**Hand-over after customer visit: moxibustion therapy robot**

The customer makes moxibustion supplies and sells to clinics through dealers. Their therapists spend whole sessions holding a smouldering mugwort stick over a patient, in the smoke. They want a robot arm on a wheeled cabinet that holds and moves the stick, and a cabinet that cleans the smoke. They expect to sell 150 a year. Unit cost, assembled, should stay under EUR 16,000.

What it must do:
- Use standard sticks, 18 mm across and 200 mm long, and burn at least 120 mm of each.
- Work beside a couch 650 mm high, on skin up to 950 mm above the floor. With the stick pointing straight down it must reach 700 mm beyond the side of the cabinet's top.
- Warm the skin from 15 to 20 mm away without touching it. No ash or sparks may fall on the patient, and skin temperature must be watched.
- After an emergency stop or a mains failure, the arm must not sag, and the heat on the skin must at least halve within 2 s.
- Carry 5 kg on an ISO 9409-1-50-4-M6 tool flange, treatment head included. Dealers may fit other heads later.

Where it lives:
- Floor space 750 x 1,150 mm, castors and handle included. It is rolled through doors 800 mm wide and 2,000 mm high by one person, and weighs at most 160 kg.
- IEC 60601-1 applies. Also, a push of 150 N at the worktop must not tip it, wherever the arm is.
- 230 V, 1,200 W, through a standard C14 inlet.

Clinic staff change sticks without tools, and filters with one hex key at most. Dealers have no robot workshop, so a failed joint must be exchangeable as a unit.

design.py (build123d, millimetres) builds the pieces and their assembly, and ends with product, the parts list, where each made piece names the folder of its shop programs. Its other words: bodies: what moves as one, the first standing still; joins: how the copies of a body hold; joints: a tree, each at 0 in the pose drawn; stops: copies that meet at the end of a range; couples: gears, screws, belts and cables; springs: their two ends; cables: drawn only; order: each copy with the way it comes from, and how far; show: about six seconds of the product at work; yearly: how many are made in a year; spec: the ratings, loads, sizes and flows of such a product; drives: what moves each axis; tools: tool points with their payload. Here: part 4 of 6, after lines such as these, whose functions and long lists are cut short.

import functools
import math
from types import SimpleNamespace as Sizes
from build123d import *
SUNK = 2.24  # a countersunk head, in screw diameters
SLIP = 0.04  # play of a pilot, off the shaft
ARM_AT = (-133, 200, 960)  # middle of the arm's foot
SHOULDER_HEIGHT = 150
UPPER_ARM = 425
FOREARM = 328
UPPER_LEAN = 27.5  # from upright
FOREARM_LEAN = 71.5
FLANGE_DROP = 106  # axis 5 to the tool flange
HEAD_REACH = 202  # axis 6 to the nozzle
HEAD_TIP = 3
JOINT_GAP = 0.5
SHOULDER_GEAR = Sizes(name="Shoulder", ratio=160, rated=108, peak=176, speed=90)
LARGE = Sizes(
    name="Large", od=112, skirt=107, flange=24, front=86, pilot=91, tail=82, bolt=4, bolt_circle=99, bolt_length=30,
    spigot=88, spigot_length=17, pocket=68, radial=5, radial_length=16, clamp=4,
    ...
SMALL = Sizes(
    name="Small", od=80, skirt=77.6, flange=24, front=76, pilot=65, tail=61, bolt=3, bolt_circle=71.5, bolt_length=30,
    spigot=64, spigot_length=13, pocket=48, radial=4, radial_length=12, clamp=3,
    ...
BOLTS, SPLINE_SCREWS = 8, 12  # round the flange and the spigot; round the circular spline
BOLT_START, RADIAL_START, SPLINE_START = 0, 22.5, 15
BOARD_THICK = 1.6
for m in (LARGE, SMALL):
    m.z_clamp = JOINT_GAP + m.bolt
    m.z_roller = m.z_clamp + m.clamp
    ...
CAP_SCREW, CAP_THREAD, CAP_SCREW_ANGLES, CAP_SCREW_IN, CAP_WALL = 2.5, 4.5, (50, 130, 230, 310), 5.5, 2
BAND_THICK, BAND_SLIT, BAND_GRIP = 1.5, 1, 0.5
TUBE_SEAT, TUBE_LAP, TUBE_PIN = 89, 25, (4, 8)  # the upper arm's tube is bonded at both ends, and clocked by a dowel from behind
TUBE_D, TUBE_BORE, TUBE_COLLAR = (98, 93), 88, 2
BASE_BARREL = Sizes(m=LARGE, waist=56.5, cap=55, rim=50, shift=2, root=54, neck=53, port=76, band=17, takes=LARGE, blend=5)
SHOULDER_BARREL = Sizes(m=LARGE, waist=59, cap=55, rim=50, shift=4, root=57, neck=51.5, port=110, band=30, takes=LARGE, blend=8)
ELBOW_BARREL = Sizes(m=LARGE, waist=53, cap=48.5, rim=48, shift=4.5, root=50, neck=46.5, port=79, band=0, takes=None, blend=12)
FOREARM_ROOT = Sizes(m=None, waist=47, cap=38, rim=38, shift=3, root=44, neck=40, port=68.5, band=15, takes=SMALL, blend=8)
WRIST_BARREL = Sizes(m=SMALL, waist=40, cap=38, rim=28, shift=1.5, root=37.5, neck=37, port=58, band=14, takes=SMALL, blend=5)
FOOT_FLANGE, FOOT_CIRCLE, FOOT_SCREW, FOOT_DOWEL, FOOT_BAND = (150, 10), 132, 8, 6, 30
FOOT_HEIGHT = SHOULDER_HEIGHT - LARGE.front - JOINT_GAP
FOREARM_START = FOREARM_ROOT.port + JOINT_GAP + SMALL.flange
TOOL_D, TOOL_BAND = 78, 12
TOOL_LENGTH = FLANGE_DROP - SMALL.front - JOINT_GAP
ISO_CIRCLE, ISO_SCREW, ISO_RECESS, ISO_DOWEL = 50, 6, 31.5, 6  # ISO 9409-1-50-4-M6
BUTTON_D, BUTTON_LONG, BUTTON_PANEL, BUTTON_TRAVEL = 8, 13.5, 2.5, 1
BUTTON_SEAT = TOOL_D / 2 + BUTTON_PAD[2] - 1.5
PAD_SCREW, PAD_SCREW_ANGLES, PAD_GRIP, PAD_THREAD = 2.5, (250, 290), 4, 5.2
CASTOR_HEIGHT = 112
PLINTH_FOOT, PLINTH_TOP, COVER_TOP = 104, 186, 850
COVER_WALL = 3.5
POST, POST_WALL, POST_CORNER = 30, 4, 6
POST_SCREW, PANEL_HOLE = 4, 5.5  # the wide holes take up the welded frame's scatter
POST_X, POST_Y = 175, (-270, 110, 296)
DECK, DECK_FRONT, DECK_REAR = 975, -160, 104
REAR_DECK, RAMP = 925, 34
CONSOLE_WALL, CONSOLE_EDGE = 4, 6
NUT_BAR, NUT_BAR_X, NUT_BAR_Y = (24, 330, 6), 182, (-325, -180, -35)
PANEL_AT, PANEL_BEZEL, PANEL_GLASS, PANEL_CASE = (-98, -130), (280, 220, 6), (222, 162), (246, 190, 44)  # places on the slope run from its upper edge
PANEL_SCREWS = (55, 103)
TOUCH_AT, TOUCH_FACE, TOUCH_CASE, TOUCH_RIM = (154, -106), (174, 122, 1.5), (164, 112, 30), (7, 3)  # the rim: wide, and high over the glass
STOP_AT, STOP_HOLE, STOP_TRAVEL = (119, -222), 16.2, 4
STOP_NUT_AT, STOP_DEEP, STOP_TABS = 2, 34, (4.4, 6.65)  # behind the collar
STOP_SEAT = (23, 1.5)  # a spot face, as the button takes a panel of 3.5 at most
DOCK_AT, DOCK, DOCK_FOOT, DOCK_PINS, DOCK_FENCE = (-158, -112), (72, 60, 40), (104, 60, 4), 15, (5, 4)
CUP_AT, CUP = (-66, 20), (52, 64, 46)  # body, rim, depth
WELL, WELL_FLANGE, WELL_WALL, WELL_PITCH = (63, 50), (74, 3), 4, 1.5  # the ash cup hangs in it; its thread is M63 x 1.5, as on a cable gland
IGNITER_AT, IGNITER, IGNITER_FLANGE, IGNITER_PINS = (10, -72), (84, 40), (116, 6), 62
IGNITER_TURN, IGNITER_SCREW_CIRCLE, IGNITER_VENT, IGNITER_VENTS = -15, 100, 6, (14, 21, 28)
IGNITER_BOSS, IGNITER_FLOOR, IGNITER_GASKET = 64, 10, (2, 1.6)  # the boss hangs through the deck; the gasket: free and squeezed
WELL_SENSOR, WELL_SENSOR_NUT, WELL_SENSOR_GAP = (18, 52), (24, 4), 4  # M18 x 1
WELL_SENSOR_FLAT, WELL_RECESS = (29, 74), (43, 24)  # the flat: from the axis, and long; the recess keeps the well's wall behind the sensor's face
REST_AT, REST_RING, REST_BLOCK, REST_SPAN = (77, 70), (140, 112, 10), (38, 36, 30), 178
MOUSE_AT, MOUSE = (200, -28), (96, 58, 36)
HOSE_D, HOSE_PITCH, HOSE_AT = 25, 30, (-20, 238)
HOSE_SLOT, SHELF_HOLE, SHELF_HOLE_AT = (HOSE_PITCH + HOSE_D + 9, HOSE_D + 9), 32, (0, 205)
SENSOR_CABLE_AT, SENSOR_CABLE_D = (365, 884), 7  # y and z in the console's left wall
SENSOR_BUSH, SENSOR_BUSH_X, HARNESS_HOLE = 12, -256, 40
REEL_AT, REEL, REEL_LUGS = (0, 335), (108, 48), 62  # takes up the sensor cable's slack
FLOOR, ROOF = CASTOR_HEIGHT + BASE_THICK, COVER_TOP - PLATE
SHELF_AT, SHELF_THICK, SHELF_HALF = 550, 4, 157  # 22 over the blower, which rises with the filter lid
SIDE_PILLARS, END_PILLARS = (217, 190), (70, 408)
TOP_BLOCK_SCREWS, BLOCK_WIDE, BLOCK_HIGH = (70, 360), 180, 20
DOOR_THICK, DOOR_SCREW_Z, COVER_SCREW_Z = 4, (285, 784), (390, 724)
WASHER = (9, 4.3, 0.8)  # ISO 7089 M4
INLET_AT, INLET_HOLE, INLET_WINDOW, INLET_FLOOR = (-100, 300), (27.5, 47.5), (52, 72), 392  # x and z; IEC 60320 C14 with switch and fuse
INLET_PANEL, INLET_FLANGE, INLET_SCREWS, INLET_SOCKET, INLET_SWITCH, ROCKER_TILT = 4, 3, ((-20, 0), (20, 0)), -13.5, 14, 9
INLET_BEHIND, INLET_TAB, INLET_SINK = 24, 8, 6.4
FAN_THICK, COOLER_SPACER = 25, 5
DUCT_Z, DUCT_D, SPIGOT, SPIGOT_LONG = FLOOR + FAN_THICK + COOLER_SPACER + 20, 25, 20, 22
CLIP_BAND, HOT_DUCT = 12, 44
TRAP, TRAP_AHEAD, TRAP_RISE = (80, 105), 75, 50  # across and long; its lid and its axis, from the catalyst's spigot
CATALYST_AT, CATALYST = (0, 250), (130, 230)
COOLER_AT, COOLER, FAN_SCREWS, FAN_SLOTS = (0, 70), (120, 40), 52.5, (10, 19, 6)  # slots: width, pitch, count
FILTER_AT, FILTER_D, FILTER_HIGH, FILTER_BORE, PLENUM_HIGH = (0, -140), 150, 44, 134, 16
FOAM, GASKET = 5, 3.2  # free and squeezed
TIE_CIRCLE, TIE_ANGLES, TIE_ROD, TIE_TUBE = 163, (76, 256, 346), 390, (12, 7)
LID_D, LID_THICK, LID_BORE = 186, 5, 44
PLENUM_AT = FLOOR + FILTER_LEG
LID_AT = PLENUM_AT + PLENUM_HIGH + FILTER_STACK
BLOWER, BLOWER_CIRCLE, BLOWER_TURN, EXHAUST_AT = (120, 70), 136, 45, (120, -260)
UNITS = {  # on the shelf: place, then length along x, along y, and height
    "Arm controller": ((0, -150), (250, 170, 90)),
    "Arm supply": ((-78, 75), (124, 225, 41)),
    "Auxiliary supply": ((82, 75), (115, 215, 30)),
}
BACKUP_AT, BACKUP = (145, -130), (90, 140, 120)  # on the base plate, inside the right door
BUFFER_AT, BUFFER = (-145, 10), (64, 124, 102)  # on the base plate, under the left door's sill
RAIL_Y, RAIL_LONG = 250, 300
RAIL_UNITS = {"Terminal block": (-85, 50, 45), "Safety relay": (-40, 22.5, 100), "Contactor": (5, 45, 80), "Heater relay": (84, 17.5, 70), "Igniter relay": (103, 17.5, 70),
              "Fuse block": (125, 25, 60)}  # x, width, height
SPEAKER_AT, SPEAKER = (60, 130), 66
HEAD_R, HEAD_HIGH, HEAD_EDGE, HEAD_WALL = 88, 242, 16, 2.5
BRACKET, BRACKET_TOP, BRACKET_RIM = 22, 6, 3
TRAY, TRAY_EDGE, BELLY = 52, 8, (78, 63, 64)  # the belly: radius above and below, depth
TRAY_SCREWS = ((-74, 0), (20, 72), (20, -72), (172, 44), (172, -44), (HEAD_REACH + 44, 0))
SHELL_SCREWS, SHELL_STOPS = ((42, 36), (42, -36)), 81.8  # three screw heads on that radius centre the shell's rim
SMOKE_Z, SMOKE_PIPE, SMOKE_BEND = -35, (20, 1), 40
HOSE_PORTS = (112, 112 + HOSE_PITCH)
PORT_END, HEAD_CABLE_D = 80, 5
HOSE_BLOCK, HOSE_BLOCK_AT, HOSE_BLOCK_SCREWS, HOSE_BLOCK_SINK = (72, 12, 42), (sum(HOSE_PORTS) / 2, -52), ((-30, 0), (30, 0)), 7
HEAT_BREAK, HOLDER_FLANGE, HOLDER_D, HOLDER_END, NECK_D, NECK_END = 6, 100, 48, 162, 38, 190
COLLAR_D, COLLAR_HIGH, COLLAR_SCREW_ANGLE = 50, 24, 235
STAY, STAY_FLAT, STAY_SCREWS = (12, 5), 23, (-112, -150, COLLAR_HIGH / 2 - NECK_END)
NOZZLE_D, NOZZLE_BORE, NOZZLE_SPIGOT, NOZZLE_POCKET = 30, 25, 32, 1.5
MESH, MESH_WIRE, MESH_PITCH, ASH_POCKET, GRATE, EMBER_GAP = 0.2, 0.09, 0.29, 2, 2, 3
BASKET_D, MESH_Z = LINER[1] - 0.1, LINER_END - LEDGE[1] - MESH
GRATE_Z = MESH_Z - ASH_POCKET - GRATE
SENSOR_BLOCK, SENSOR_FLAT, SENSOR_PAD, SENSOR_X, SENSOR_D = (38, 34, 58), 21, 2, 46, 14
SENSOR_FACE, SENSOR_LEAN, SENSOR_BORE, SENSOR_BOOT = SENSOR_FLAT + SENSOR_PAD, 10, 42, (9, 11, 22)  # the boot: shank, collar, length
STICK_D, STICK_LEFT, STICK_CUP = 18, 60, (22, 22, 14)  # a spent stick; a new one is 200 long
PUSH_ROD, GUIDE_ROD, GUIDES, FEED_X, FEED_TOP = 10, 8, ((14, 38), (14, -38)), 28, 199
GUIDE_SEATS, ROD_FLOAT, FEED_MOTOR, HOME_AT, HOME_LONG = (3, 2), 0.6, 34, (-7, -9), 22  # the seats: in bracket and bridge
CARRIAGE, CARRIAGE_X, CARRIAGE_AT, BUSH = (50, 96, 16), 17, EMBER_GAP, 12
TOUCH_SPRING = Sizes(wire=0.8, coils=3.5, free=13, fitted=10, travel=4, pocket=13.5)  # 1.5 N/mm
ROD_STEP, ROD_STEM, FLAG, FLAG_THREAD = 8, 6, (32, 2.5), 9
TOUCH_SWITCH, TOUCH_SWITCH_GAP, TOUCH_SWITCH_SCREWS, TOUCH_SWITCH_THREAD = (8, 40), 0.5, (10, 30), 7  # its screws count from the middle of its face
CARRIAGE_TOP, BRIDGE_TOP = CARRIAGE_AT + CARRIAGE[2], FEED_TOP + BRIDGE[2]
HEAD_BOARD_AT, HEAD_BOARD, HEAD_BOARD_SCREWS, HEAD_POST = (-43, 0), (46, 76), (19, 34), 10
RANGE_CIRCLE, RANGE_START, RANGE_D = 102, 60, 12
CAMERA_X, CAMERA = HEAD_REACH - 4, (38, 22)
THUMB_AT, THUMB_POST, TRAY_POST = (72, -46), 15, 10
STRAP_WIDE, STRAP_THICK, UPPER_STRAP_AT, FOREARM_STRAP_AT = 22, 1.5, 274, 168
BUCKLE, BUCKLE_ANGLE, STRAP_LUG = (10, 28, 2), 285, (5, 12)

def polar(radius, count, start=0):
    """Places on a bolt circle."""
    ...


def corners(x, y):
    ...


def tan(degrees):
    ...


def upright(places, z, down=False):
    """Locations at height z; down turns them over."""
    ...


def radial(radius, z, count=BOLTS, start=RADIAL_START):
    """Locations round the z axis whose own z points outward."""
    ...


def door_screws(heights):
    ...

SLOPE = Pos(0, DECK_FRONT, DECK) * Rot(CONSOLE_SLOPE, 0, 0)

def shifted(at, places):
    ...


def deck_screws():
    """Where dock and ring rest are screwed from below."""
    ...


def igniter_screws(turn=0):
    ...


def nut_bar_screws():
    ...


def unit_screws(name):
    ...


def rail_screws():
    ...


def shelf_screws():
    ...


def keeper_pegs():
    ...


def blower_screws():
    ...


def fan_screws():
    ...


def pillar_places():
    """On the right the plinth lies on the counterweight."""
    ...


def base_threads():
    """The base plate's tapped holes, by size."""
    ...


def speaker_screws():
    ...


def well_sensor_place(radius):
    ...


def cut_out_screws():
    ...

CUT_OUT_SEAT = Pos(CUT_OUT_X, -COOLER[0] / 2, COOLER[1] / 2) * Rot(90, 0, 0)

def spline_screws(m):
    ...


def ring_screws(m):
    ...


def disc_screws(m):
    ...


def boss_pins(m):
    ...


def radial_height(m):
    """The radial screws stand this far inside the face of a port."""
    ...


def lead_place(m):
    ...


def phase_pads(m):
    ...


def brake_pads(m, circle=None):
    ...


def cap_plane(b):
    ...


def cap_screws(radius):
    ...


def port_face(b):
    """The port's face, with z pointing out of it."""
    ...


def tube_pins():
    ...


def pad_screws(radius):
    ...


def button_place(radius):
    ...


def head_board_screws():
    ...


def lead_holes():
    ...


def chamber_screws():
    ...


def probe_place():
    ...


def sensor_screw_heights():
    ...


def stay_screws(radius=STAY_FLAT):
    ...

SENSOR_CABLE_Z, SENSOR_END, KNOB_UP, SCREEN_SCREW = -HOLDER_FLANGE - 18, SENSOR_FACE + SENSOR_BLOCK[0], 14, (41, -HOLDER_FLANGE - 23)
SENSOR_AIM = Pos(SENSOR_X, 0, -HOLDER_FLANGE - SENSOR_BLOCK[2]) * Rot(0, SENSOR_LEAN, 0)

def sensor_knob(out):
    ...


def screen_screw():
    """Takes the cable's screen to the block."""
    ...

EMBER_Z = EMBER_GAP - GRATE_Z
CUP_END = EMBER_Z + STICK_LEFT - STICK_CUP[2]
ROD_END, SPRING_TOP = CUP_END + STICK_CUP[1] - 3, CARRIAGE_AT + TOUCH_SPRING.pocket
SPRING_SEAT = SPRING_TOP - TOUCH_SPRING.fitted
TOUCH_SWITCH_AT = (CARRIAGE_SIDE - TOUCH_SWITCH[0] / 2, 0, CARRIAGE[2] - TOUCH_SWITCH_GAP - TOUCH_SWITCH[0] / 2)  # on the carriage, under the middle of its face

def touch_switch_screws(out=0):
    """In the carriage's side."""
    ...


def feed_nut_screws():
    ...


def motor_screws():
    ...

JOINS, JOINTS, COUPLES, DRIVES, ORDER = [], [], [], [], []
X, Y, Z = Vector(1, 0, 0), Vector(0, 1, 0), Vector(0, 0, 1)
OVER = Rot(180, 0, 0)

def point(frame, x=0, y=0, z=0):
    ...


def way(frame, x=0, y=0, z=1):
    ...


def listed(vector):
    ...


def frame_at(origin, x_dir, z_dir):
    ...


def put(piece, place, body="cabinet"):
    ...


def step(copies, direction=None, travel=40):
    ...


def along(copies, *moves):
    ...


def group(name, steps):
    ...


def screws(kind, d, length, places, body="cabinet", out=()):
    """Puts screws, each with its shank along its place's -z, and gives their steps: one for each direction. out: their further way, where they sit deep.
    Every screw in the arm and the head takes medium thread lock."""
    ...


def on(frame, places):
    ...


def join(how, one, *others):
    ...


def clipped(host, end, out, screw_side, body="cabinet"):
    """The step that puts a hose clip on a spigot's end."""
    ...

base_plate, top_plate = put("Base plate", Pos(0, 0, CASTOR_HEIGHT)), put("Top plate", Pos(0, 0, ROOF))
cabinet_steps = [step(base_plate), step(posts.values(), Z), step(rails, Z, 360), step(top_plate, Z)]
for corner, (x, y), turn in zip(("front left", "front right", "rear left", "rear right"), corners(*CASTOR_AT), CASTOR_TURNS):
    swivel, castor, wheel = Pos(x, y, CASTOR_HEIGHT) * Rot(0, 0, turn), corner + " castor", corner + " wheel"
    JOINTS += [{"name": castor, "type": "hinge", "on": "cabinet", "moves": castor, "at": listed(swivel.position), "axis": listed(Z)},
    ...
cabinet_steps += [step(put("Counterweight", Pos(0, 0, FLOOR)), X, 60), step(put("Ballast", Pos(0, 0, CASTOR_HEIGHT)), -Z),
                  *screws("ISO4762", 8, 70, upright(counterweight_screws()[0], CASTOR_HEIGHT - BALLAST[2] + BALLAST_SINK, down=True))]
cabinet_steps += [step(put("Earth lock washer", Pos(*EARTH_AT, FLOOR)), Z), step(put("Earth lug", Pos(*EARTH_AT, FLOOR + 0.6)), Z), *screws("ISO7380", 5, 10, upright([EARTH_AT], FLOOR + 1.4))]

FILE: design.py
# Purifier: ash trap, catalyst, cooler, three filters and the blower.
COOLER_PLACE = Pos(*COOLER_AT, FLOOR + FAN_THICK + COOLER_SPACER)
CATALYST_IN = Pos(0, CATALYST_AT[1] - 45, FLOOR + CATALYST[1] + SPIGOT_LONG - 1)

BLOWER_OUT = Pos(*FILTER_AT, LID_AT + LID_THICK + 24) * Rot(0, 0, BLOWER_TURN) * Pos(0, -BLOWER[0] / 2 - 24) * Rot(90, 0, 0)
SPIGOTS = Sizes(  # their ends, in the smoke's order
    trap=tuple(point(CATALYST_IN, z=TRAP_RISE + TRAP[0] / 2 + SPIGOT_LONG)), cooler_in=(0, COOLER_AT[1] + COOLER[0] / 2 + 15, DUCT_Z), cooler_out=(0, COOLER_AT[1] - COOLER[0] / 2 - 15, DUCT_Z),
    plenum=(*FILTER_AT, PLENUM_AT - SPIGOT_LONG), blower=tuple(BLOWER_OUT.position))
catalyst, cooler, blower = put("Catalyst", Pos(*CATALYST_AT, FLOOR)), put("Cooler", COOLER_PLACE), put("Blower", Pos(*FILTER_AT, LID_AT + LID_THICK))
trap, hot_duct = put("Ash trap", CATALYST_IN), put("Hot duct", frame_at(Vector(SPIGOTS.cooler_in) - Y * CLIP_BAND, Z, Y))
join("clamp", catalyst, trap, hot_duct)
join("clamp", cooler, hot_duct)
guarded_cooler = group("cooler", [step(cooler), step(put("Cooler cut-out", COOLER_PLACE * CUT_OUT_SEAT), -Y), *screws("ISO7380", 3, 6, on(COOLER_PLACE * CUT_OUT_SEAT, upright(cut_out_screws(), 0.7)))])
cabinet_steps += [along(catalyst, Z * 20, Y * 300), *screws("ISO4762", 6, 12, upright(base_threads()[6][3:], FLOOR + 3), out=(Z * 260, Y * 300)), along(trap, Z * 14, X * 400), step(hot_duct, -Y),
                  along(put("Cooler fan", Pos(*COOLER_AT, FLOOR)), Z * 1, Y * -600), step([put("Cooler spacer", place) for place in upright(fan_screws(), FLOOR + FAN_THICK)], Z, 10),
                  along(guarded_cooler, Y * -600), *screws("ISO4762", 4, 80, upright(fan_screws(), COOLER_PLACE.position.Z + COOLER[1]), out=[Y * -600])]
ties, keeper = base_threads()[6][:3], shifted(FILTER_AT, keeper_pegs())
plenum, nipple = put("Filter plenum", Pos(*FILTER_AT, PLENUM_AT)), put("Hose nipple", Pos(*FILTER_AT, PLENUM_AT) * OVER)
join("glue", nipple, plenum)
cabinet_steps += [step([put("Tie rod", place) for place in upright(ties, CASTOR_HEIGHT - 10 + TIE_ROD)], Z, 25), step([put("Tie nut", place) for place in upright(ties, CASTOR_HEIGHT, down=True)], -Z),
                  step([put("Filter leg", place) for place in upright(ties, FLOOR)], Z, TIE_ROD),
                  step(group("plenum", [step(plenum), step(nipple, -Z), clipped(nipple, SPIGOTS.plenum, -Z, X), *screws("ISO4762", 6, 20, upright(keeper, PLENUM_AT, down=True))]), Z, 240),
                  step([put("Filter spacer", place) for place in upright(ties + keeper, PLENUM_AT + PLENUM_HIGH)], Z, 200)]
layers = {}
for k, piece in enumerate(("Coarse filter", "Fine filter", "Carbon filter", "Filter lid")):
    z = PLENUM_AT + PLENUM_HIGH + GASKET + k * (FILTER_HIGH + GASKET)
    layer, gasket = put(piece, Pos(*FILTER_AT, z)), put("Filter gasket", Pos(*FILTER_AT, z - (FOAM + GASKET) / 2))
    join("glue", layer, gasket)
    layers[piece] = [step(layer), step(gasket, -Z)]
lid = group("filter lid", [*layers.pop("Filter lid"), step(blower, Z),
                           *screws("ISO4762", 4, 10, upright(shifted(FILTER_AT, blower_screws()), LID_AT + LID_THICK + 4)), *screws("ISO4762", 6, 8, upright(keeper, LID_AT + LID_THICK))])
cabinet_steps += [step(group(piece.lower(), steps), Z, 200) for piece, steps in layers.items()]
cabinet_steps += [step(lid, Z, 50), step([put("Lid nut", place) for place in upright(ties, LID_AT + LID_THICK)], Z),
                  clipped(trap, SPIGOTS.trap, Z, X), clipped(cooler, SPIGOTS.cooler_out, -Y, Z), clipped(blower, SPIGOTS.blower, way(BLOWER_OUT), Z)]

# Electrics: battery and buffer module low down, the rest built up on the shelf.
cabinet_steps += [along(put("Backup supply", Pos(*BACKUP_AT, FLOOR)), Z * 70, X * 200), *screws("ISO7380", 4, 8, upright(unit_screws("Backup supply"), FLOOR + 2), out=(Z * 70, X * 200))]
cabinet_steps += [along(put("Buffer module", Pos(*BUFFER_AT, FLOOR)), Z * 20, X * -200), *screws("ISO7380", 4, 8, upright(unit_screws("Buffer module"), FLOOR + 2), out=(Z * 20, X * -200))]
SHELF_TOP = SHELF_AT + SHELF_THICK
shelf, shelf_grommet = put("Shelf", Pos(0, 0, SHELF_AT)), put("Shelf grommet", Pos(*SHELF_HOLE_AT, SHELF_AT) * OVER)
grommets = [put("Hose grommet", Pos(*HOSE_AT, ROOF) * Rot(0, 0, 90) * OVER), put("Harness grommet", Pos(*ARM_AT[:2], ROOF) * OVER)]
join("press", shelf, shelf_grommet)  # each rubber grommet has a lip that springs out behind its hole
join("press", top_plate, *grommets)
cabinet_steps += [step(grommets, -Z)]
shelf_steps = [step(shelf), step(shelf_grommet, -Z)]
for name, (at, _) in UNITS.items():
    shelf_steps += [step(put(name, Pos(*at, SHELF_TOP)), Z), *screws("ISO7380", 4, 6, upright(unit_screws(name), SHELF_TOP + 2))]
din_rail = put("DIN rail", Pos(0, RAIL_Y, SHELF_TOP))
shelf_steps += [step(din_rail, Z)]
for name, x in sorted([(name, size[0]) for name, size in RAIL_UNITS.items()] + [("Contactor", RAIL_UNITS["Contactor"][0] + 46), ("Safety relay", RAIL_UNITS["Safety relay"][0] - 84)], key=lambda unit: unit[1]):
    unit = put(name, Pos(x, RAIL_Y, SHELF_TOP))
    join("clamp", unit, din_rail)
    shelf_steps += [step(unit, X, RAIL_LONG)]
shelf_steps += screws("ISO7380", 4, 6, upright(rail_screws(), SHELF_TOP + 1))
cabinet_steps += [along(group("shelf", shelf_steps), Z * 4, Y * -700), *screws("ISO7380", POST_SCREW, 8, upright(shelf_screws(), SHELF_TOP), out=(Z * 200, Y * -700)),
                  step(put("Loudspeaker", Pos(*SPEAKER_AT, ROOF)), -Z), *screws("ISO7380", 4, 10, upright(speaker_screws(), ROOF - 3, down=True), out=(Z * -40, Y * -600)),
                  step(put("Cable reel", Pos(*REEL_AT, COVER_TOP)), Z), *screws("ISO7380", 4, 8, upright(shifted(REEL_AT, polar(REEL_LUGS, 2)), COVER_TOP + 2), out=[Z * 45]),
                  step([put("Plinth pillar", Pos(x, y, FLOOR)) for x, y in pillar_places()], Z),
                  step(put("Plinth", Pos()), Z, 780), *screws("ISO7380", 5, 12, upright(corners(*SIDE_PILLARS), PLINTH_TOP)),
                  step(put("Pedestal", Pos(*ARM_AT[:2], COVER_TOP)), Z), *screws("ISO4762", 8, 25, upright(shifted(ARM_AT, polar(FOOT_CIRCLE / 2, 4, 45)), ROOF, down=True))]

# Console with screens, stop button and deck fittings.
console = put("Console", Pos())
panel, touch, stop = SLOPE * Pos(*PANEL_AT), put("Touch screen", SLOPE * Pos(*TOUCH_AT)), SLOPE * Pos(*STOP_AT, -STOP_SEAT[1])
computer, button = [put("Panel computer", panel), put("Panel glass", panel)], [put("Stop button body", stop), put("Stop button head", stop, "stop button")]
sensor_bush = put("Sensor cable bush", Pos(SENSOR_BUSH_X, *SENSOR_CABLE_AT) * Rot(0, 90, 0))
join("press", sensor_bush, console)
join("snap", touch, console)
join("glue", *computer)
JOINTS += [{"name": "stop button", "type": "slide", "on": "cabinet", "moves": "stop button", "at": listed(stop.position), "axis": listed(-way(SLOPE)), "range": [0, STOP_TRAVEL], "holds_by": button}]
console_steps = [step(console), step(touch, way(SLOPE)), step(computer, way(SLOPE), 60),
                 *screws("ISO7380", 4, 8, on(panel, upright(corners(*PANEL_SCREWS), -CONSOLE_WALL, down=True)), out=[way(SLOPE) * -120]),
                 step(button, way(SLOPE)), step(put("Stop button nut", SLOPE * Pos(*STOP_AT, STOP_NUT_AT - CONSOLE_WALL)), -way(SLOPE), 90), step(put("Stop button contacts", stop), -way(SLOPE), 90),
                 along(sensor_bush, X * 110, Z * -60)]
IGNITER_PLACE = Pos(*IGNITER_AT, DECK + IGNITER_GASKET[1]) * Rot(0, 0, IGNITER_TURN)
dock, ash_well, igniter_body, igniter = put("Tool dock", Pos(*DOCK_AT, DECK)), put("Ash well", Pos(*CUP_AT, DECK)), put("Igniter body", IGNITER_PLACE), put("Igniter", IGNITER_PLACE)
dock_pins = [put("Guide pin", Pos(DOCK_AT[0] + side * DOCK_PINS, DOCK_AT[1], DECK + DOCK[2] - 12)) for side in (-1, 1)]
igniter_pins = [put("Igniter pin", place) for place in on(IGNITER_PLACE, upright(polar(IGNITER_PINS / 2, 3, 90), IGNITER[1] - 12))]
well_sensor_seat = IGNITER_PLACE * well_sensor_place(NOZZLE_D / 2 + WELL_SENSOR_GAP)
well_sensor = [put("Well sensor", well_sensor_seat), put("Well sensor nut", IGNITER_PLACE * well_sensor_place(WELL_SENSOR_FLAT[0]))]
join("press", dock, *dock_pins)
join("press", igniter_body, *igniter_pins)
join("glue", igniter_body, igniter)  # ceramic cement
igniter_steps = [step(put("Igniter gasket", IGNITER_PLACE * Pos(0, 0, -sum(IGNITER_GASKET) / 2)), Z),
                 step(group("igniter", [step(igniter_body), step(igniter_pins + [igniter], Z, 160)]), Z, 120),
                 *screws("ISO4762", 4, 20, on(IGNITER_PLACE, upright(igniter_screws(), IGNITER_FLANGE[1])), out=[Z * 30])]
for piece, under in (("Washer", 0), ("Deck nut", WASHER[2])):
    igniter_steps += [step([put(piece, place) for place in on(IGNITER_PLACE, upright(igniter_screws(), -IGNITER_GASKET[1] - CONSOLE_WALL - under, down=True))], -Z, 130)]
igniter_steps += [along(copy, way(well_sensor_seat) * 45, Z * -130) for copy in well_sensor]
rest_blocks = [Pos(*REST_AT, DECK) * Rot(0, 0, turn) * Pos(REST_SPAN / 2, 0) for turn in (0, 180)]
rest = group("ring rest", [step(put("Rest ring", Pos(*REST_AT, DECK + REST_BLOCK[2] - 10 - REST_RING[2] / 2))), *[step(put("Rest block", block), way(block, 1, 0, 0)) for block in rest_blocks],
                           *screws("ISO4762", 4, 30, [block * Pos(REST_BLOCK[0] / 2 - 14, 0, REST_BLOCK[2] - 10) * Rot(0, 90, 0) for block in rest_blocks])])
console_steps += [step(dock, Z), step(dock_pins, Z), step(ash_well, Z, 60), step(put("Well nut", Pos(*CUP_AT, DECK - CONSOLE_WALL) * OVER), -Z, 130), *igniter_steps, step(rest, Z),
                  *screws("ISO7380", 5, 12, upright(sum(deck_screws().values(), []), DECK - CONSOLE_WALL, down=True), out=[Z * -120])]
for side in (-1, 1):
    bar = put("Nut bar", Pos(side * NUT_BAR_X, 0, COVER_TOP + CONSOLE_WALL))
    console_steps += [along(bar, Z * 2, X * -side * 40, Z * -40), *screws("ISO7380", 5, 10, upright([(side * NUT_BAR_X, NUT_BAR_Y[1])], COVER_TOP, down=True))]
cabinet_steps += [step(group("console", console_steps), Z, 130), *screws("ISO4762", 5, 20, upright([(x, y) for x, y in nut_bar_screws() if y != NUT_BAR_Y[1]], ROOF, down=True))]
ash_cup, mouse = put("Ash cup", Pos(*CUP_AT, DECK + WELL_FLANGE[1])), put("Mouse", Pos(*MOUSE_AT, DECK))
join("rests", ash_well, ash_cup)
join("rests", console, mouse)

# Covers and doors.
for piece, end in (("Front cover", Pos()), ("Rear cover", Rot(0, 0, 180))):
    cover, blocks = put(piece, end), [put("Upper cover block", end), put("Lower cover block", end)]
    join("glue", cover, *blocks)
    steps = [step(cover), step(blocks, way(end, 0, 1, 0))]
    if piece == "Rear cover":
        socket_place = end * Pos(INLET_AT[0], -INLET_FLOOR, INLET_AT[1]) * Rot(90, 0, 0)
        rocker_place = socket_place * Pos(0, INLET_SWITCH, INLET_FLANGE - 1)
        pocket, plug = put("Inlet pocket", end), put("Mains plug", socket_place * Pos(0, INLET_SOCKET, INLET_FLANGE))
        inlet = [put("Mains inlet", socket_place), put("Mains rocker", rocker_place * Rot(0, -ROCKER_TILT, 0), "mains switch")]
        JOINTS += [{"name": "mains switch", "type": "hinge", "on": "cabinet", "moves": "mains switch", "at": listed(rocker_place.position), "axis": listed(way(socket_place, 0, 1, 0)),
                    "range": [0, 2 * ROCKER_TILT], "holds_by": inlet}]
        join("press", plug, inlet[0])  # the cord's connector locks on the earth pin, and is pulled out with its slider
        join("glue", cover, pocket)
        steps += [step(pocket, -Y), step(inlet, Y, 80), *screws("ISO10642", 3, 10, on(socket_place, upright(INLET_SCREWS, INLET_FLANGE + (SUNK * 3 - INLET_SINK) / 2)), out=[Y * 60]),
                  step([put("Inlet nut", place) for place in on(socket_place, upright(INLET_SCREWS, -INLET_PANEL, down=True))], -Y)]
    cabinet_steps += [step(group(piece.lower(), steps), way(end, 0, -1, 0), 170),
                      *screws("ISO4762", 5, 30, on(end, upright(corners(*TOP_BLOCK_SCREWS)[:2], ROOF - BLOCK_HIGH, down=True)), out=(way(end, 0, 1, 0) * 150, X * 400))]
    for place in on(end, upright(corners(*END_PILLARS)[:2], PLINTH_TOP + BLOCK_HIGH)):
        cabinet_steps += screws("ISO4762", 5, 30, [place], out=(way(end, 0, 1, 0) * 60, Z * 100, way(end, 0, 1, 0) * 125, X * math.copysign(300, place.position.X)))
for hand, side in (("Left", -1), ("Right", 1)):
    def wall(heights, x):
        return [Pos(side * x, y, z) * Rot(0, 90 * side, 0) for y, z in door_screws(heights)]
    recess = POST_X + POST / 2 + COVER_WALL
    door = put("Door", Plane.YZ.offset(side * recess - DOOR_THICK * (side < 0)).location)
    cover, trim = put(hand + " cover", Pos()), put(hand + " window trim", Pos())
    join("glue", cover, trim)
    cabinet_steps += [step(cover, X * side, 90), step(trim, X * side, 90), *screws("ISO7380", POST_SCREW, 8, wall(COVER_SCREW_Z, recess)),
                      step(door, X * side, 80), step([put("Washer", place) for place in wall(DOOR_SCREW_Z, recess + DOOR_THICK)], X * side, 80),
                      *screws("ISO7380", POST_SCREW, 14, wall(DOOR_SCREW_Z, recess + DOOR_THICK + WASHER[2]))]


def leaning(degrees):
    return Vector(-math.sin(math.radians(degrees)), 0, math.cos(math.radians(degrees)))


ALONG_UPPER, ALONG_FOREARM, HEAD_UP = leaning(UPPER_LEAN), leaning(FOREARM_LEAN), leaning(HEAD_TIP)
SHOULDER_OFFSET = BASE_BARREL.port + JOINT_GAP + LARGE.front
WRIST_OFFSET = WRIST_BARREL.port + JOINT_GAP + SMALL.front
BASE = frame_at(Vector(ARM_AT) + Z * SHOULDER_HEIGHT, -Y, Z)
SHOULDER = frame_at(BASE.position - Y * SHOULDER_OFFSET, ALONG_UPPER, -Y)
ELBOW = frame_at(SHOULDER.position + ALONG_UPPER * UPPER_ARM, -ALONG_UPPER, -Y)
ROOT = frame_at(ELBOW.position + Y * SHOULDER_OFFSET, ALONG_FOREARM, Y)
ROLL = frame_at(ROOT.position + ALONG_FOREARM * FOREARM_START, Y, ALONG_FOREARM)
PITCH_AXIS = frame_at(ROOT.position + ALONG_FOREARM * FOREARM, -ALONG_FOREARM, Y)
WRIST = frame_at(PITCH_AXIS.position - Y * WRIST_OFFSET, Y, HEAD_UP)
FLANGE = frame_at(WRIST.position - HEAD_UP * FLANGE_DROP, Y.cross(HEAD_UP), HEAD_UP)
HEAD = FLANGE * Pos(-HEAD_REACH, 0, 0)
FOOT = Pos(*ARM_AT)
BEND = FOREARM_LEAN - UPPER_LEAN
WRIST_BEND = 180 - FOREARM_LEAN + HEAD_TIP
FLANGE_RANGE = (-50, 230)  # beyond it the head meets the wrist; the controller narrows every range where the other joints' angles ask for it
READ_HEADS = ("Encoder read head", "Motor read head")
CARTRIDGES = {}


def cartridge(name, m, seat, port, held, driven, moves, limits, gear=None):
    """One joint. seat: its housing's frame at the parting; port: the face that its output flange enters; held and driven: the links of housing and output;
    gear: a reducer with another ratio than its size has."""
    out, spin, back, gear = port * Pos(0, 0, JOINT_GAP), name + " rotor", way(seat), gear or m
    CARTRIDGES[name] = Sizes(m=m, seat=seat, out=out, held=held, driven=driven)

    def part(piece, body, frame=seat, size=m):
        return put(f"{size.name} {piece}", frame, body)

    flange, tube, clamp, outer_seal = part("output flange", driven, out), part("cable tube", driven, out), part("clamp ring", held), part("output seal", held, seat * Pos(0, 0, m.z_clamp))
    rollers = [part("output bearing outer race", held), part("output bearing inner race", driven, out)]
    disc, cup, v_ring = part("clamp disc", driven, out), part("flexspline", driven, out, gear), part("tube seal", driven, out)
    pins = [part(piece, driven, place * Rot(0, 0, m.pin_angle)) for piece, place in zip(("cup dowel", "diamond pin"), on(out, upright(boss_pins(m), m.z_cup - m.pin_depth)))]
    output = group(name + " output", [
        step(flange), step(pins, back), step(tube, back), step(group(name + " clamp ring", [step(clamp), step(outer_seal, back)]), back, 130), step(rollers, back, 130), step(disc, back, 120),
        *screws("ISO10642", *m.disc_screw, on(out, upright(disc_screws(m), m.z_cup)), driven), step(cup, back, 120),
        *screws("ISO4762", m.boss_screw, m.boss_length, on(out, upright(polar(m.boss_circle / 2, m.boss_count), m.z_cup + m.boss[2])), driven), step(v_ring, back, 120)])
    shaft, magnets = part("rotor shaft", spin), part("rotor", spin)
    balls = [[part("shaft bearing inner ring", spin, seat * Pos(0, 0, z)), part("shaft bearing outer ring", held, seat * Pos(0, 0, z))] for z in (m.z_ball, m.z_rear)]
    spindle = group(name + " spindle", [step(shaft), step(magnets, back, 60), step(balls[0], -back), step(balls[1], back)])
    body, inner_seal, coils, cover = part("cartridge body", held), part("shaft seal", held, seat * Pos(0, 0, m.z_web + m.shaft_seal[2]) * OVER), part("stator", held), part("brake seat", held)
    spline, cam, brake = part("circular spline", held, size=gear), part("wave generator", spin, size=gear), [part("brake", held), part("brake disc", spin)]
    bush = part("lead bush", held, seat * Pos(*lead_place(m)[0]))
    rings = [part("motor encoder ring", spin), part("output encoder ring", driven, out)]
    board = part("drive board", held, seat * Pos(0, 0, m.z_board))
    heads = [put(piece, seat * Rot(0, 0, angle) * Pos(r, 0, m.z_board), held) for piece, r, angle in zip(READ_HEADS, m.tracks, m.read_angles)]
    posts = polar(m.post_circle / 2, 4, 45)
    unit = group(name + " cartridge", [
        step(body), step(inner_seal, -back, 70), step(coils, back), step(spindle, back, 70), step(part("wave washer", held, seat * Pos(0, 0, m.z_rear + m.ball[2])), back), step(cover, back), step(bush, back),
        *screws("ISO4762", m.small_screw, 4 * m.small_screw if m is LARGE else 8, on(seat, upright(polar(m.cover_circle / 2, 4), m.z_brake)), held),
        step(spline, -back, 70), *screws("ISO4762", m.spline_screw, m.spline_length, on(seat, upright(spline_screws(m), m.z_spline, down=True)), held),
        step(cam, -back, 70), step(output, -back, 140), *screws("ISO4762", *m.ring_screw, on(seat, upright(ring_screws(m), m.z_clamp, down=True)), held), step(brake, back),
        *screws("ISO4762", m.small_screw, m.brake_length, on(seat, upright(polar(m.brake_circle / 2, 3), m.z_brake + m.brake[1] - m.small_screw - 0.5)), held),
        step(rings[0], back), step(rings[1], back), step([part("board post", held, place) for place in on(seat, upright(posts, m.z_brake))], back),
        step(group(name + " board", [step(board), step(heads, -back)]), back),
        *screws("ISO7380", m.small_screw, 6, on(seat, upright(posts, m.z_board + BOARD_THICK)), held)])
    join("glue", body, coils, balls[0][1])
    join("glue", shaft, magnets, rings[0])
    join("glue", tube, flange, rings[1])
    join("press", flange, *pins)
    join("press", tube, v_ring)
    join("press", shaft, cam, balls[0][0], balls[1][0])  # the wave generator goes on against its shoulder, with retaining compound
    join("press", body, inner_seal)
    join("glue", cover, bush)
    join("press", clamp, outer_seal)
    join("solder", board, *heads)
    parent = driven if moves == held else held
    JOINTS.append({"name": name, "type": "hinge", "on": parent, "moves": moves, "at": listed(seat.position), "axis": listed(back), "range": list(limits)})
    JOINTS.append({"name": spin, "type": "hinge", "on": held, "moves": spin, "at": listed(seat.position), "axis": listed(back)})
    COUPLES.append({"follows": spin, "drive": name, "ratio": gear.ratio if moves == held else -gear.ratio, "between": [cam, cup], "unit": True})
    DRIVES.append({"joint": name, "by": [coils, magnets], "rated": gear.rated, "peak": gear.peak, "speed": gear.speed, "brake": True})
    return [step(unit, -back, 130), *screws("ISO4762", m.bolt, m.bolt_length, on(seat, upright(polar(m.bolt_circle / 2, BOLTS, BOLT_START), m.z_clamp, down=True)), held)]


def pinned(port, m, neck, band_piece, link, host, length=None, turn=0):
    """The radial screws of a port, and the band that hides them."""
    cover = put(band_piece, port * Rot(0, 0, turn), link)
    join("clamp", cover, host)
    return [*screws("ISO10642", m.radial, length or m.radial_length, on(port, radial(neck - BAND_THICK - 0.1, -radial_height(m))), link), {"put": [cover], "in_place": "opened"}]


def capped(frame, b, piece, link):
    seat = frame * cap_plane(b).location
    return [step(put(piece, seat, link), way(seat)), *screws("ISO4762", CAP_SCREW, 6, on(seat, upright(cap_screws(b.cap), 2.5)), link)]


def parting(frame, b):
    return frame * Pos(0, 0, -b.m.front)


FOOT_PORT, ROOT_PORT, TOOL_PORT = FOOT * Pos(0, 0, FOOT_HEIGHT), ROOT * Pos(0, 0, -BASE_BARREL.port) * OVER, FLANGE * Pos(0, 0, TOOL_LENGTH)
SHOULDER_PORT, PITCH_PORT = SHOULDER * port_face(SHOULDER_BARREL), PITCH_AXIS * port_face(WRIST_BARREL)
foot, base_barrel = put("Arm foot", FOOT), put("Base barrel", BASE, "turret")
shoulder_barrel, elbow_barrel = put("Shoulder barrel", SHOULDER, "upper arm"), put("Elbow barrel", ELBOW, "upper arm")
end_ring, upper_tube = put("Tube end ring", SHOULDER_PORT, "upper arm"), put("Upper arm tube", SHOULDER_PORT * Pos(0, 0, TUBE_COLLAR), "upper arm")
root, forearm_tube = put("Forearm root", ROOT, "forearm root"), put("Forearm tube", ROLL, "forearm")
pitch_barrel, wrist_barrel, tool_flange = put("Wrist barrel", PITCH_AXIS, "forearm"), put("Wrist barrel", WRIST, "wrist"), put("Tool flange", FLANGE, "head")
tube_dowels = [put("Tube dowel", SHOULDER_PORT * Pos(0, 0, TUBE_COLLAR) * place * Pos(0, 0, -TUBE_PIN[1]), "upper arm") for place in tube_pins()]
join("glue", upper_tube, end_ring, elbow_barrel)
join("press", end_ring, tube_dowels[0])
join("press", elbow_barrel, tube_dowels[1])
base_joint = group("base joint", [step(base_barrel), *cartridge("base", LARGE, parting(BASE, BASE_BARREL), FOOT_PORT, "turret", "cabinet", "turret", (-175, 175))])
shoulder_joint = group("shoulder joint", [step(shoulder_barrel), *cartridge(
    "shoulder", LARGE, parting(SHOULDER, SHOULDER_BARREL), BASE * port_face(BASE_BARREL), "upper arm", "turret", "upper arm", (-175 - UPPER_LEAN, 175 - UPPER_LEAN), SHOULDER_GEAR)])
elbow_joint = group("elbow joint", [step(elbow_barrel), step(upper_tube, -ALONG_UPPER), step(end_ring, -ALONG_UPPER), step(tube_dowels, Y), *cartridge(
    "elbow", LARGE, parting(ELBOW, ELBOW_BARREL), ROOT_PORT, "upper arm", "forearm root", "forearm root", (-160 - BEND, 160 - BEND))])
roll_joint = group("roll joint", [step(forearm_tube), *cartridge(
    "forearm roll", SMALL, ROLL * Pos(0, 0, -SMALL.flange), ROOT * port_face(FOREARM_ROOT), "forearm", "forearm root", "forearm", (-175, 175))])
pitch_joint = group("pitch joint", [step(pitch_barrel), *cartridge(
    "wrist pitch", SMALL, parting(PITCH_AXIS, WRIST_BARREL), WRIST * port_face(WRIST_BARREL), "forearm", "wrist", "wrist", (WRIST_BEND - 175, WRIST_BEND + 175))])
flange_joint = group("flange joint", [step(wrist_barrel), *cartridge("flange", SMALL, parting(WRIST, WRIST_BARREL), TOOL_PORT, "wrist", "head", "head", FLANGE_RANGE)])
foot_dowels = [put("Foot dowel", place) for place in on(FOOT, upright(polar(FOOT_CIRCLE / 2, 2, 90), -12))]
join("press", "Pedestal-1", *foot_dowels)
guiding_seat = FLANGE * button_place(BUTTON_SEAT)
guiding = [put("Guiding button body", guiding_seat, "head"), put("Guiding button cap", guiding_seat, "guiding button")]
JOINTS += [{"name": "guiding button", "type": "slide", "on": "head", "moves": "guiding button", "at": listed(guiding_seat.position), "axis": listed(-way(guiding_seat)), "range": [0, BUTTON_TRAVEL]}]
guiding_pad = group("button", [step(put("Button pad", FLANGE, "head")), step(guiding, way(guiding_seat)),
                               step(put("Guiding button nut", guiding_seat * Pos(0, 0, -BUTTON_PANEL) * OVER, "head"), -way(guiding_seat))])
arm_steps = [
    step(foot_dowels, Z), step(foot, Z), *screws("ISO4762", FOOT_SCREW, 25, on(FOOT, upright(polar(FOOT_CIRCLE / 2, 4, 45), FOOT_FLANGE[1]))),
    step(base_joint, Z), *pinned(FOOT_PORT, LARGE, LARGE.od / 2, "Foot band", "cabinet", foot, 20, 90),
    step(shoulder_joint, -Y), *pinned(BASE * port_face(BASE_BARREL), LARGE, BASE_BARREL.neck, "Large band", "turret", base_barrel),
    step(elbow_joint, ALONG_UPPER), *pinned(SHOULDER_PORT, LARGE, SHOULDER_BARREL.neck, "Shoulder band", "upper arm", shoulder_barrel),
    step(root, Y), *pinned(ROOT_PORT, LARGE, BASE_BARREL.neck, "Large band", "forearm root", root),
    step(roll_joint, ALONG_FOREARM), *pinned(ROOT * port_face(FOREARM_ROOT), SMALL, FOREARM_ROOT.neck, "Forearm band", "forearm root", root, turn=180),
    step(pitch_joint, ALONG_FOREARM), *pinned(PITCH_PORT, SMALL, WRIST_BARREL.neck, "Wrist band", "forearm", pitch_barrel, turn=180),
    step(flange_joint, -Y), *pinned(WRIST * port_face(WRIST_BARREL), SMALL, WRIST_BARREL.neck, "Wrist band", "wrist", wrist_barrel),
    step(tool_flange, -HEAD_UP), *pinned(TOOL_PORT, SMALL, TOOL_D / 2, "Light ring", "head", tool_flange, turn=90),
    step(guiding_pad, way(guiding_seat)), *screws("ISO4762", PAD_SCREW, 8, on(FLANGE, pad_screws(TOOL_D / 2 + PAD_GRIP)), "head"),
    *capped(BASE, BASE_BARREL, "Large cap", "turret"), *capped(SHOULDER, SHOULDER_BARREL, "Large cap", "upper arm"), *capped(ELBOW, ELBOW_BARREL, "Elbow cap", "upper arm"),
    *capped(ROOT, FOREARM_ROOT, "Small cap", "forearm root"), *capped(PITCH_AXIS, WRIST_BARREL, "Small cap", "forearm"), *capped(WRIST, WRIST_BARREL, "Small cap", "wrist")]


def in_head(piece, place=Pos(), body="head"):
    return put(piece, HEAD * place, body)


def head_screws(kind, d, length, places, body="head", out=()):
    return screws(kind, d, length, on(HEAD, places), body, out)


HEAD_X = way(HEAD, 1, 0, 0)
bracket, chamber, pipe = in_head("Head bracket"), in_head("Smoke chamber"), in_head("Smoke pipe", Pos(0, 0, SMOKE_Z))
pilots = [in_head("Flange dowel", Pos(HEAD_REACH + ISO_CIRCLE / 2, 0, -BRACKET_TOP)), in_head("Centring ring", Pos(HEAD_REACH, 0))]
carriage, feed_nut = in_head("Carriage", Pos(0, 0, CARRIAGE_AT), "carriage"), in_head("Feed nut", Pos(FEED_X, 0, CARRIAGE_TOP), "carriage")
bushes = [in_head("Guide bush", place, "carriage") for place in upright(GUIDES, CARRIAGE_AT)]
push_rod, stick_cup, stick = in_head("Push rod", body="push rod"), in_head("Stick cup", body="push rod"), in_head("Moxa stick", Pos(0, 0, EMBER_Z), "push rod")
touch_spring, flag = in_head("Touch spring", Pos(0, 0, SPRING_SEAT), "carriage"), in_head("Feed flag", Pos(0, 0, CARRIAGE_TOP), "push rod")
TOUCH_SWITCH_PLACE = Pos(0, 0, CARRIAGE_AT) * Pos(*TOUCH_SWITCH_AT)
feed_motor, feed_screw = in_head("Feed motor", Pos(FEED_X, 0, BRIDGE_TOP)), in_head("Feed screw", Pos(FEED_X, 0, BRIDGE_TOP), "feed screw")
bridge, shell, tray = in_head("Motor bridge", Pos(0, 0, FEED_TOP)), in_head("Head shell"), in_head("Head tray")
sensors = [in_head("Rangefinder", place) for place in upright(polar(RANGE_CIRCLE / 2, 3, RANGE_START), -BELLY[2])] + [in_head("Camera", Pos(CAMERA_X, 0, HEAD_WALL - TRAY))]
nozzle, grip, ember_cup = in_head("Nozzle", Rot(0, 0, COLLAR_SCREW_ANGLE)), in_head("Nozzle grip"), in_head("Ember cup")
tip, mesh, rod_bush = in_head("Nozzle tip"), in_head("Ash mesh", Pos(0, 0, -MESH_Z)), in_head("Push rod bush")
sensor_block, boot = in_head("Sensor block"), in_head("Sensor cable boot", Pos(SENSOR_END, 0, SENSOR_CABLE_Z) * Rot(0, 90, 0))
ash_ring, grate, snuffer = in_head("Ash ring", Pos(0, 0, -MESH_Z)), in_head("Ember grate", Pos(0, 0, -GRATE_Z - GRATE)), in_head("Snuffer")
join("weld", ash_ring, mesh, grate)  # laser spots round the rims; they only keep the basket together when it is taken out
join("weld", snuffer, grate)
join("press", chamber, rod_bush)
join("press", sensor_block, boot)
join("glue", chamber, pipe)  # heat-proof silicone
hose_block, conduit_nipple = in_head("Hose block", Pos(*HOSE_BLOCK_AT)), in_head("Hose nipple", Pos(HOSE_PORTS[1], SPIGOT_LONG - PORT_END, SMOKE_Z) * Rot(90, 0, 0))
conduit_grommet = in_head("Conduit grommet", Pos(HOSE_PORTS[1], HOSE_BLOCK_AT[1] + HOSE_BLOCK[1] / 2, SMOKE_Z) * Rot(-90, 0, 0))
join("glue", hose_block, pipe, conduit_nipple)
join("press", hose_block, conduit_grommet)
wire_grommets = [in_head("Head grommet", place) for place in upright(lead_holes(), 0)]
join("press", bracket, *pilots, *wire_grommets)
join("press", carriage, *bushes)
join("press", stick_cup, stick)
join("glue", tray, *sensors)  # potted, and changed with the tray
join("press", nozzle, grip)
join("press", ember_cup, tip)
chamber_steps = head_screws("ISO4762", 4, 14, upright(chamber_screws(), 0))
nut_steps = head_screws("ISO7380", 3, 14, upright(feed_nut_screws(), CARRIAGE_TOP + 3.5), "carriage")
motor_steps = head_screws("ISO4762", 3, 8, upright(motor_screws(), FEED_TOP, down=True))

feed_unit = group("feed unit", [
    step(bracket), step(pilots + wire_grommets, HEAD_UP),
    step(group("smoke chamber", [step(chamber), step(rod_bush, HEAD_UP), step(in_head("Smoke probe", probe_place()), way(HEAD * probe_place())),
                                 step(pipe, HEAD_X), step(hose_block, -Y), step(conduit_nipple, -Y), step(conduit_grommet, Y)]), -HEAD_UP), *chamber_steps,
    *head_screws("ISO4762", 4, 40, upright(shifted(HOSE_BLOCK_AT, HOSE_BLOCK_SCREWS), HOSE_BLOCK_SINK - BRACKET_TOP - HOSE_BLOCK[2], down=True)),
    *[clipped(spigot, point(HEAD, x, -PORT_END, SMOKE_Z), -Y, -HEAD_UP, "head") for spigot, x in zip((pipe, conduit_nipple), HOSE_PORTS)],
    *head_screws("ISO4762", 4, 6, upright(polar(SHELL_STOPS, 3), 0)),
    step([in_head("Guide rod", place) for place in upright(GUIDES, 0)], HEAD_UP), *head_screws("ISO4762", 4, 12, upright(GUIDES, -BRACKET_TOP, down=True)),
    step(group("push rod", [step(push_rod), step(stick_cup, -HEAD_UP), *head_screws("ISO10642", 4, 12, upright([(0, 0)], CUP_END + STICK_CUP[2], down=True), "push rod", [HEAD_UP * -10])]), -HEAD_UP, 120),
    step(touch_spring, HEAD_UP),
    step(group("carriage", [step(carriage), step(bushes, HEAD_UP), step(feed_nut, HEAD_UP), *nut_steps, step(in_head("Touch switch", TOUCH_SWITCH_PLACE, "carriage"), -HEAD_X),
                            *head_screws("ISO7380", 3, 14, on(Pos(0, 0, CARRIAGE_AT), touch_switch_screws(TOUCH_SWITCH[0])), "carriage")]), HEAD_UP, 200),
    step(flag, HEAD_UP), *head_screws("ISO10642", 3, 10, upright([(0, 0)], CARRIAGE_TOP + FLAG[1]), "push rod"),
    step(group("feed motor", [step(bridge), step(in_head("Home switch", Pos(*HOME_AT, FEED_TOP)), HEAD_UP), step(in_head("Home switch nut", Pos(*HOME_AT, BRIDGE_TOP)), HEAD_UP),
                              step([feed_motor, feed_screw], HEAD_UP, 200), *motor_steps]), HEAD_UP, 200),
    *head_screws("ISO4762", 4, 12, upright(GUIDES, BRIDGE_TOP)),
    step([in_head("Head board post", place) for place in upright(head_board_screws(), 0)], HEAD_UP), step(in_head("Head board", Pos(*HEAD_BOARD_AT, HEAD_POST)), HEAD_UP),
    *head_screws("ISO7380", 3, 6, upright(head_board_screws(), HEAD_POST + BOARD_THICK))])
collar_screw = radial(NOZZLE_SPIGOT / 2 - SLIP / 2 - NOZZLE_POCKET + 10, COLLAR_HIGH / 2 - NECK_END, 1, COLLAR_SCREW_ANGLE)[0]
basket = group("basket", [step(snuffer), *[step(copy, -HEAD_UP) for copy in (grate, ash_ring, mesh)]])
head_steps = [
    step(feed_unit, -HEAD_UP, 20), *head_screws("ISO4762", ISO_SCREW, 16, upright(shifted((HEAD_REACH, 0), polar(ISO_CIRCLE / 2, 4, 45)), -BRACKET_TOP, down=True)),
    step(group("head tray", [step(tray), step(sensors, HEAD_UP)]), -HEAD_UP, 260), *head_screws("ISO4762", 3, 8, upright(TRAY_SCREWS, -BRACKET_TOP - HEAD_WALL, down=True), out=[HEAD_UP * -60]),
    step(in_head("Tray thumb screw", Pos(*THUMB_AT, -TRAY) * OVER), -HEAD_UP, 60),
    step(shell, HEAD_UP, 250), *head_screws("ISO7380", 4, 8, upright(SHELL_SCREWS, BRIDGE_TOP + HEAD_WALL), out=[HEAD_UP * 50]),  # once every lead is plugged into the head board
    step(in_head("Heat break"), -HEAD_UP, 180), step(in_head("Nozzle holder"), -HEAD_UP, 180), *head_screws("ISO4762", 4, 20, upright(chamber_screws(), 4.5 - HOLDER_FLANGE, down=True)),
    step(in_head("Sensor pad", Plane.YZ.offset(SENSOR_FLAT).location), HEAD_X), step(sensor_block, HEAD_X),
    *head_screws("ISO4762", 4, 14, [Pos(SENSOR_FACE + 6, 0, z) * Rot(0, 90, 0) for z in sensor_screw_heights()], out=[HEAD_X * 40]),
    step(in_head("Skin thermometer", SENSOR_AIM * Pos(0, 0, 1.5)), -way(HEAD * SENSOR_AIM)), step(in_head("Sensor knob", sensor_knob(SENSOR_D / 2 + 12)), -Y),
    step(boot, HEAD_X), *head_screws("ISO7380", 4, 6, [screen_screw()]),
    step(in_head("Nozzle collar"), -HEAD_UP, 90), step(in_head("Collar stay", Plane.YZ.offset(-STAY_FLAT - STAY[1]).location), -HEAD_X),
    *head_screws("ISO7380", 3, 14, stay_screws(STAY_FLAT + STAY[1])[:2]), *head_screws("ISO7380", 3, 8, stay_screws(STAY_FLAT + STAY[1])[2:]),
    step(group("nozzle", [step(nozzle), step(grip, -HEAD_UP, 70)]), -HEAD_UP, 100), step(in_head("Set screw", collar_screw), way(HEAD * collar_screw)),
    step(stick, -HEAD_UP), step(group("ember cup", [step(ember_cup), step(basket, HEAD_UP, 60), step(tip, -HEAD_UP)]), -HEAD_UP, 60)]
FEED_RANGE = (-CARRIAGE_AT, FEED_TOP - CARRIAGE_TOP - 3)  # a new stick takes 140 of it, and can still be drawn back 37, past the snuffer's windows
JOINTS += [{"name": "feed", "type": "slide", "on": "head", "moves": "carriage", "at": listed(HEAD.position), "axis": listed(HEAD_UP), "range": list(FEED_RANGE)},
           {"name": "touch", "type": "slide", "on": "carriage", "moves": "push rod", "at": listed(HEAD.position), "axis": listed(HEAD_UP), "range": [0, TOUCH_SPRING.travel]},
           {"name": "feed screw", "type": "hinge", "on": "head", "moves": "feed screw", "at": listed(point(HEAD, FEED_X)), "axis": listed(HEAD_UP)}]
COUPLES += [{"follows": "feed screw", "drive": "feed", "ratio": -360 / 2, "between": [feed_screw, feed_nut], "unit": True}]
DRIVES += [{"joint": "feed", "by": [feed_motor, feed_screw], "rated": 40, "peak": 100, "speed": 20}]
STOPS = [{"joint": "feed", "at": FEED_RANGE[0], "between": [carriage, bracket]}, {"joint": "feed", "at": FEED_RANGE[1], "between": [carriage, motor_steps[0]["put"][0]]},
         {"joint": "touch", "at": 0, "between": [flag, carriage]}, {"joint": "touch", "at": TOUCH_SPRING.travel, "between": [push_rod, carriage]}]
SPRINGS = [{"copy": touch_spring, "from": ["push rod", listed(point(HEAD, z=SPRING_SEAT))], "to": ["carriage", listed(point(HEAD, z=SPRING_TOP))]}]

# The two hoses run side by side: link, middle, the way from the wire conduit to the smoke hose, and whether a strap binds them there.
UPPER_STRAP = frame_at(SHOULDER.position + ALONG_UPPER * UPPER_STRAP_AT, Y.cross(ALONG_UPPER), ALONG_UPPER)
FOREARM_STRAP = frame_at(ROOT.position + ALONG_FOREARM * FOREARM_STRAP_AT, Y.cross(ALONG_FOREARM), ALONG_FOREARM)
UPPER_STRAP_R, FOREARM_STRAP_R = 48.1, 38
OFF_TUBE = HOSE_D / 2 + 0.5 + HOSE_PITCH / 2
HOSE_RUN = [
    ("cabinet", Vector(*HOSE_AT, ROOF - 20), Y, Z, False),
    ("cabinet", Vector(*HOSE_AT, REAR_DECK + 20), Y, Z, False),
    ("turret", Vector(15, 303, 1072), Vector(0.6, 0.8, 0), Vector(0.3, 0.65, 0.7), True),  # the bow to the rear is the slack for base and shoulder
    ("turret", Vector(20, 335, 1166), Vector(0.9, 0.4, 0.2), Vector(-0.3, 0, 1), False),
    ("turret", Vector(-34, 299, 1246), Vector(0.9, 0, 0.4), Vector(-0.6, -0.65, 0.55), True),
    ("upper arm", point(UPPER_STRAP, UPPER_STRAP_R + OFF_TUBE), way(UPPER_STRAP, 1, 0, 0), ALONG_UPPER, False),
    ("upper arm", Vector(-168, 105, 1478), Vector(0.9, -0.3, 0.2), None, True),
    ("upper arm", Vector(-140, 205, 1530), Vector(0.6, 0, 0.8), None, False),
    ("forearm root", Vector(-222, 285, 1590), Vector(0.3, 0, 1), None, True),
    ("forearm root", Vector(-378, 232, 1606), Vector(0.1, 0, 1), None, True),
    ("forearm", point(FOREARM_STRAP, FOREARM_STRAP_R + OFF_TUBE), way(FOREARM_STRAP, 1, 0, 0), ALONG_FOREARM, False),
    ("forearm", Vector(-583, 176, 1653), Vector(0.3, 0.2, 1), None, True),
    ("wrist", Vector(-672, 112, 1676), Vector(-0.1, 0.5, 0.8), None, False),
    ("wrist", Vector(-714, 28, 1676), Vector(-0.7, 0.3, 0.5), None, False),
    ("head", Vector(-731, -58, 1635), -X, None, False),
    ("head", Vector(-735, -102, 1562), -X, None, True),
    ("head", Vector(-724, -82, 1478), -X, None, False),
    ("head", point(HEAD, sum(HOSE_PORTS) / 2, -PORT_END, SMOKE_Z), -HEAD_X, Y, False)]
HOSES, hose_steps = ([], []), []
for k, (link, middle, across, heading, bound) in enumerate(HOSE_RUN):
    heading = heading or ((middle - HOSE_RUN[k - 1][1]).normalized() + (HOSE_RUN[k + 1][1] - middle).normalized()).normalized()
    across = (across - heading * across.dot(heading)).normalized()
    for hose, side in zip(HOSES, (-1, 1)):
        hose.append([link, listed(middle + across * side * HOSE_PITCH / 2), listed(heading)])
    if bound:
        hose_steps.append({"put": [put("Hose strap", frame_at(middle, across, heading), link)], "in_place": "tied"})
for piece, place, link, tube in (("Upper arm strap", UPPER_STRAP, "upper arm", upper_tube), ("Forearm strap", FOREARM_STRAP, "forearm", forearm_tube)):
    webbing = put(piece, place, link)
    join("tie", webbing, tube)
    hose_steps.append({"put": [webbing], "in_place": "tied"})
buckle_place = UPPER_STRAP * radial(UPPER_STRAP_R + STRAP_THICK, 0, 1, BUCKLE_ANGLE)[0]
hose_steps.append(step(put("Strap buckle", buckle_place, "upper arm"), way(buckle_place)))  # it comes sewn on its strap
ORDER += cabinet_steps + arm_steps + head_steps + hose_steps + [step([ash_cup, mouse], Z, 60), step(plug, Y, 80)]


def cable(d, finish, *stations):
    """Straight runs between (link, place) stations, with bends of a little over three diameters."""
    radius, links, spots = 3.2 * d, [s[0] for s in stations], [Vector(s[1]) for s in stations]
    ways = [(b - a).normalized() for a, b in zip(spots, spots[1:])]
    through = [[links[0], spots[0], ways[0]]]
    for link, spot, before, after in zip(links[1:], spots[1:], ways, ways[1:]):
        reach = radius * tan(before.get_angle(after) / 2)
        through += [[link, spot - before * reach, before], [link, spot + after * reach, after]]
    through += [[links[-1], spots[-1], ways[-1]]]
    through = [now for last, now in zip([None] + through, through) if last is None or (now[1] - last[1]).length > 0.5]
    return {"d": d, "finish": finish, "through": [[link, listed(spot), listed(heading)] for link, spot, heading in through]}


def cores(d, colours, *stations):
    """Two or three single cores side by side."""
    aside = [Vector(way) * 0.7 * d for way in ((1, -1, 0), (-1, 0, -1), (0, 1, 1))]
    return [cable(d, colour, *[(link, Vector(spot) + by) for link, spot in stations]) for colour, by in zip(colours, aside)]


def joint_leads(c):
    """The motor's three leads and the brake's two, which are soldered into the board."""
    m, d = c.m, 0.6 * c.m.small_screw
    runs = [(d, colour, [(*start, m.z_cover - 1), (*start, m.z_brake + 5), (*pad, m.z_board - 4), (*pad, m.z_board)])
            for colour, start, pad in zip(("red", "white", "black"), shifted(lead_place(m)[0], polar(0.6 * d, 3, 60))[::-1], phase_pads(m))]
    beside = m.brake_leads > m.brake[0]  # then they leave by the brake's side, and pass outside the encoder ring
    runs += [(1.2, colour, [(*side, m.z_brake + m.brake[1] / 2)] * beside + [(*pad, m.z_brake + m.brake[1]), (*pad, m.z_board)])
             for colour, side, pad in zip(("red", "black"), brake_pads(m, m.brake[0]), brake_pads(m))]
    return [cable(size, colour + " silicone", *[(c.held, point(c.seat, *spot)) for spot in spots]) for size, colour, spots in runs]


def still(*spots):
    return [("cabinet", spot) for spot in spots]


def through_shaft(name, span=None):
    """From the output flange's mouth up the cable tube, and over to the plug on the board."""
    c = CARTRIDGES[name]
    top, span = c.m.z_board + BOARD_THICK + 2, span or c.m.plug
    return [(c.driven, point(c.seat, z=c.m.z_cup)), *[(c.held, point(c.seat, 0, y, z)) for y, z in ((0, top + 3.3 * c.m.wire), (span, top + 3.3 * c.m.wire), (span, top))]]


def through_port(name, b):
    """From the plug at the board's edge down beside the cartridge, onto the port's axis."""
    c = CARTRIDGES[name]
    top, edge = c.m.z_board + BOARD_THICK + 3, c.m.board / 2
    run = ((edge - 8, top), (edge + 9, top), (edge + 9, c.m.front)) if c.m is LARGE else ((edge - 5, top), (edge + 5, top), (edge + 15, c.m.front))
    return [(c.held, point(c.seat, x, 0, z)) for x, z in run]


def over(d, finish, start, end, high):
    """From one unit's top to another's."""
    return cable(d, finish, *still(start, (*start[:2], high), (*end[:2], high), end))


def unit_top(name, x, y):
    if name in UNITS:
        return (UNITS[name][0][0] + x, UNITS[name][0][1] + y, SHELF_TOP + UNITS[name][1][2])
    return (RAIL_UNITS[name][0] + x, RAIL_Y + y, SHELF_TOP + RAIL_UNITS[name][2])


def drawn_through(link, *spots):
    """A free run through (x, y, z) places."""
    spots = [Vector(spot) for spot in spots]
    ways = [(spots[min(k + 1, len(spots) - 1)] - spots[max(k - 1, 0)]).normalized() for k in range(len(spots))]
    return [[link, listed(spot), listed(heading)] for spot, heading in zip(spots, ways)]
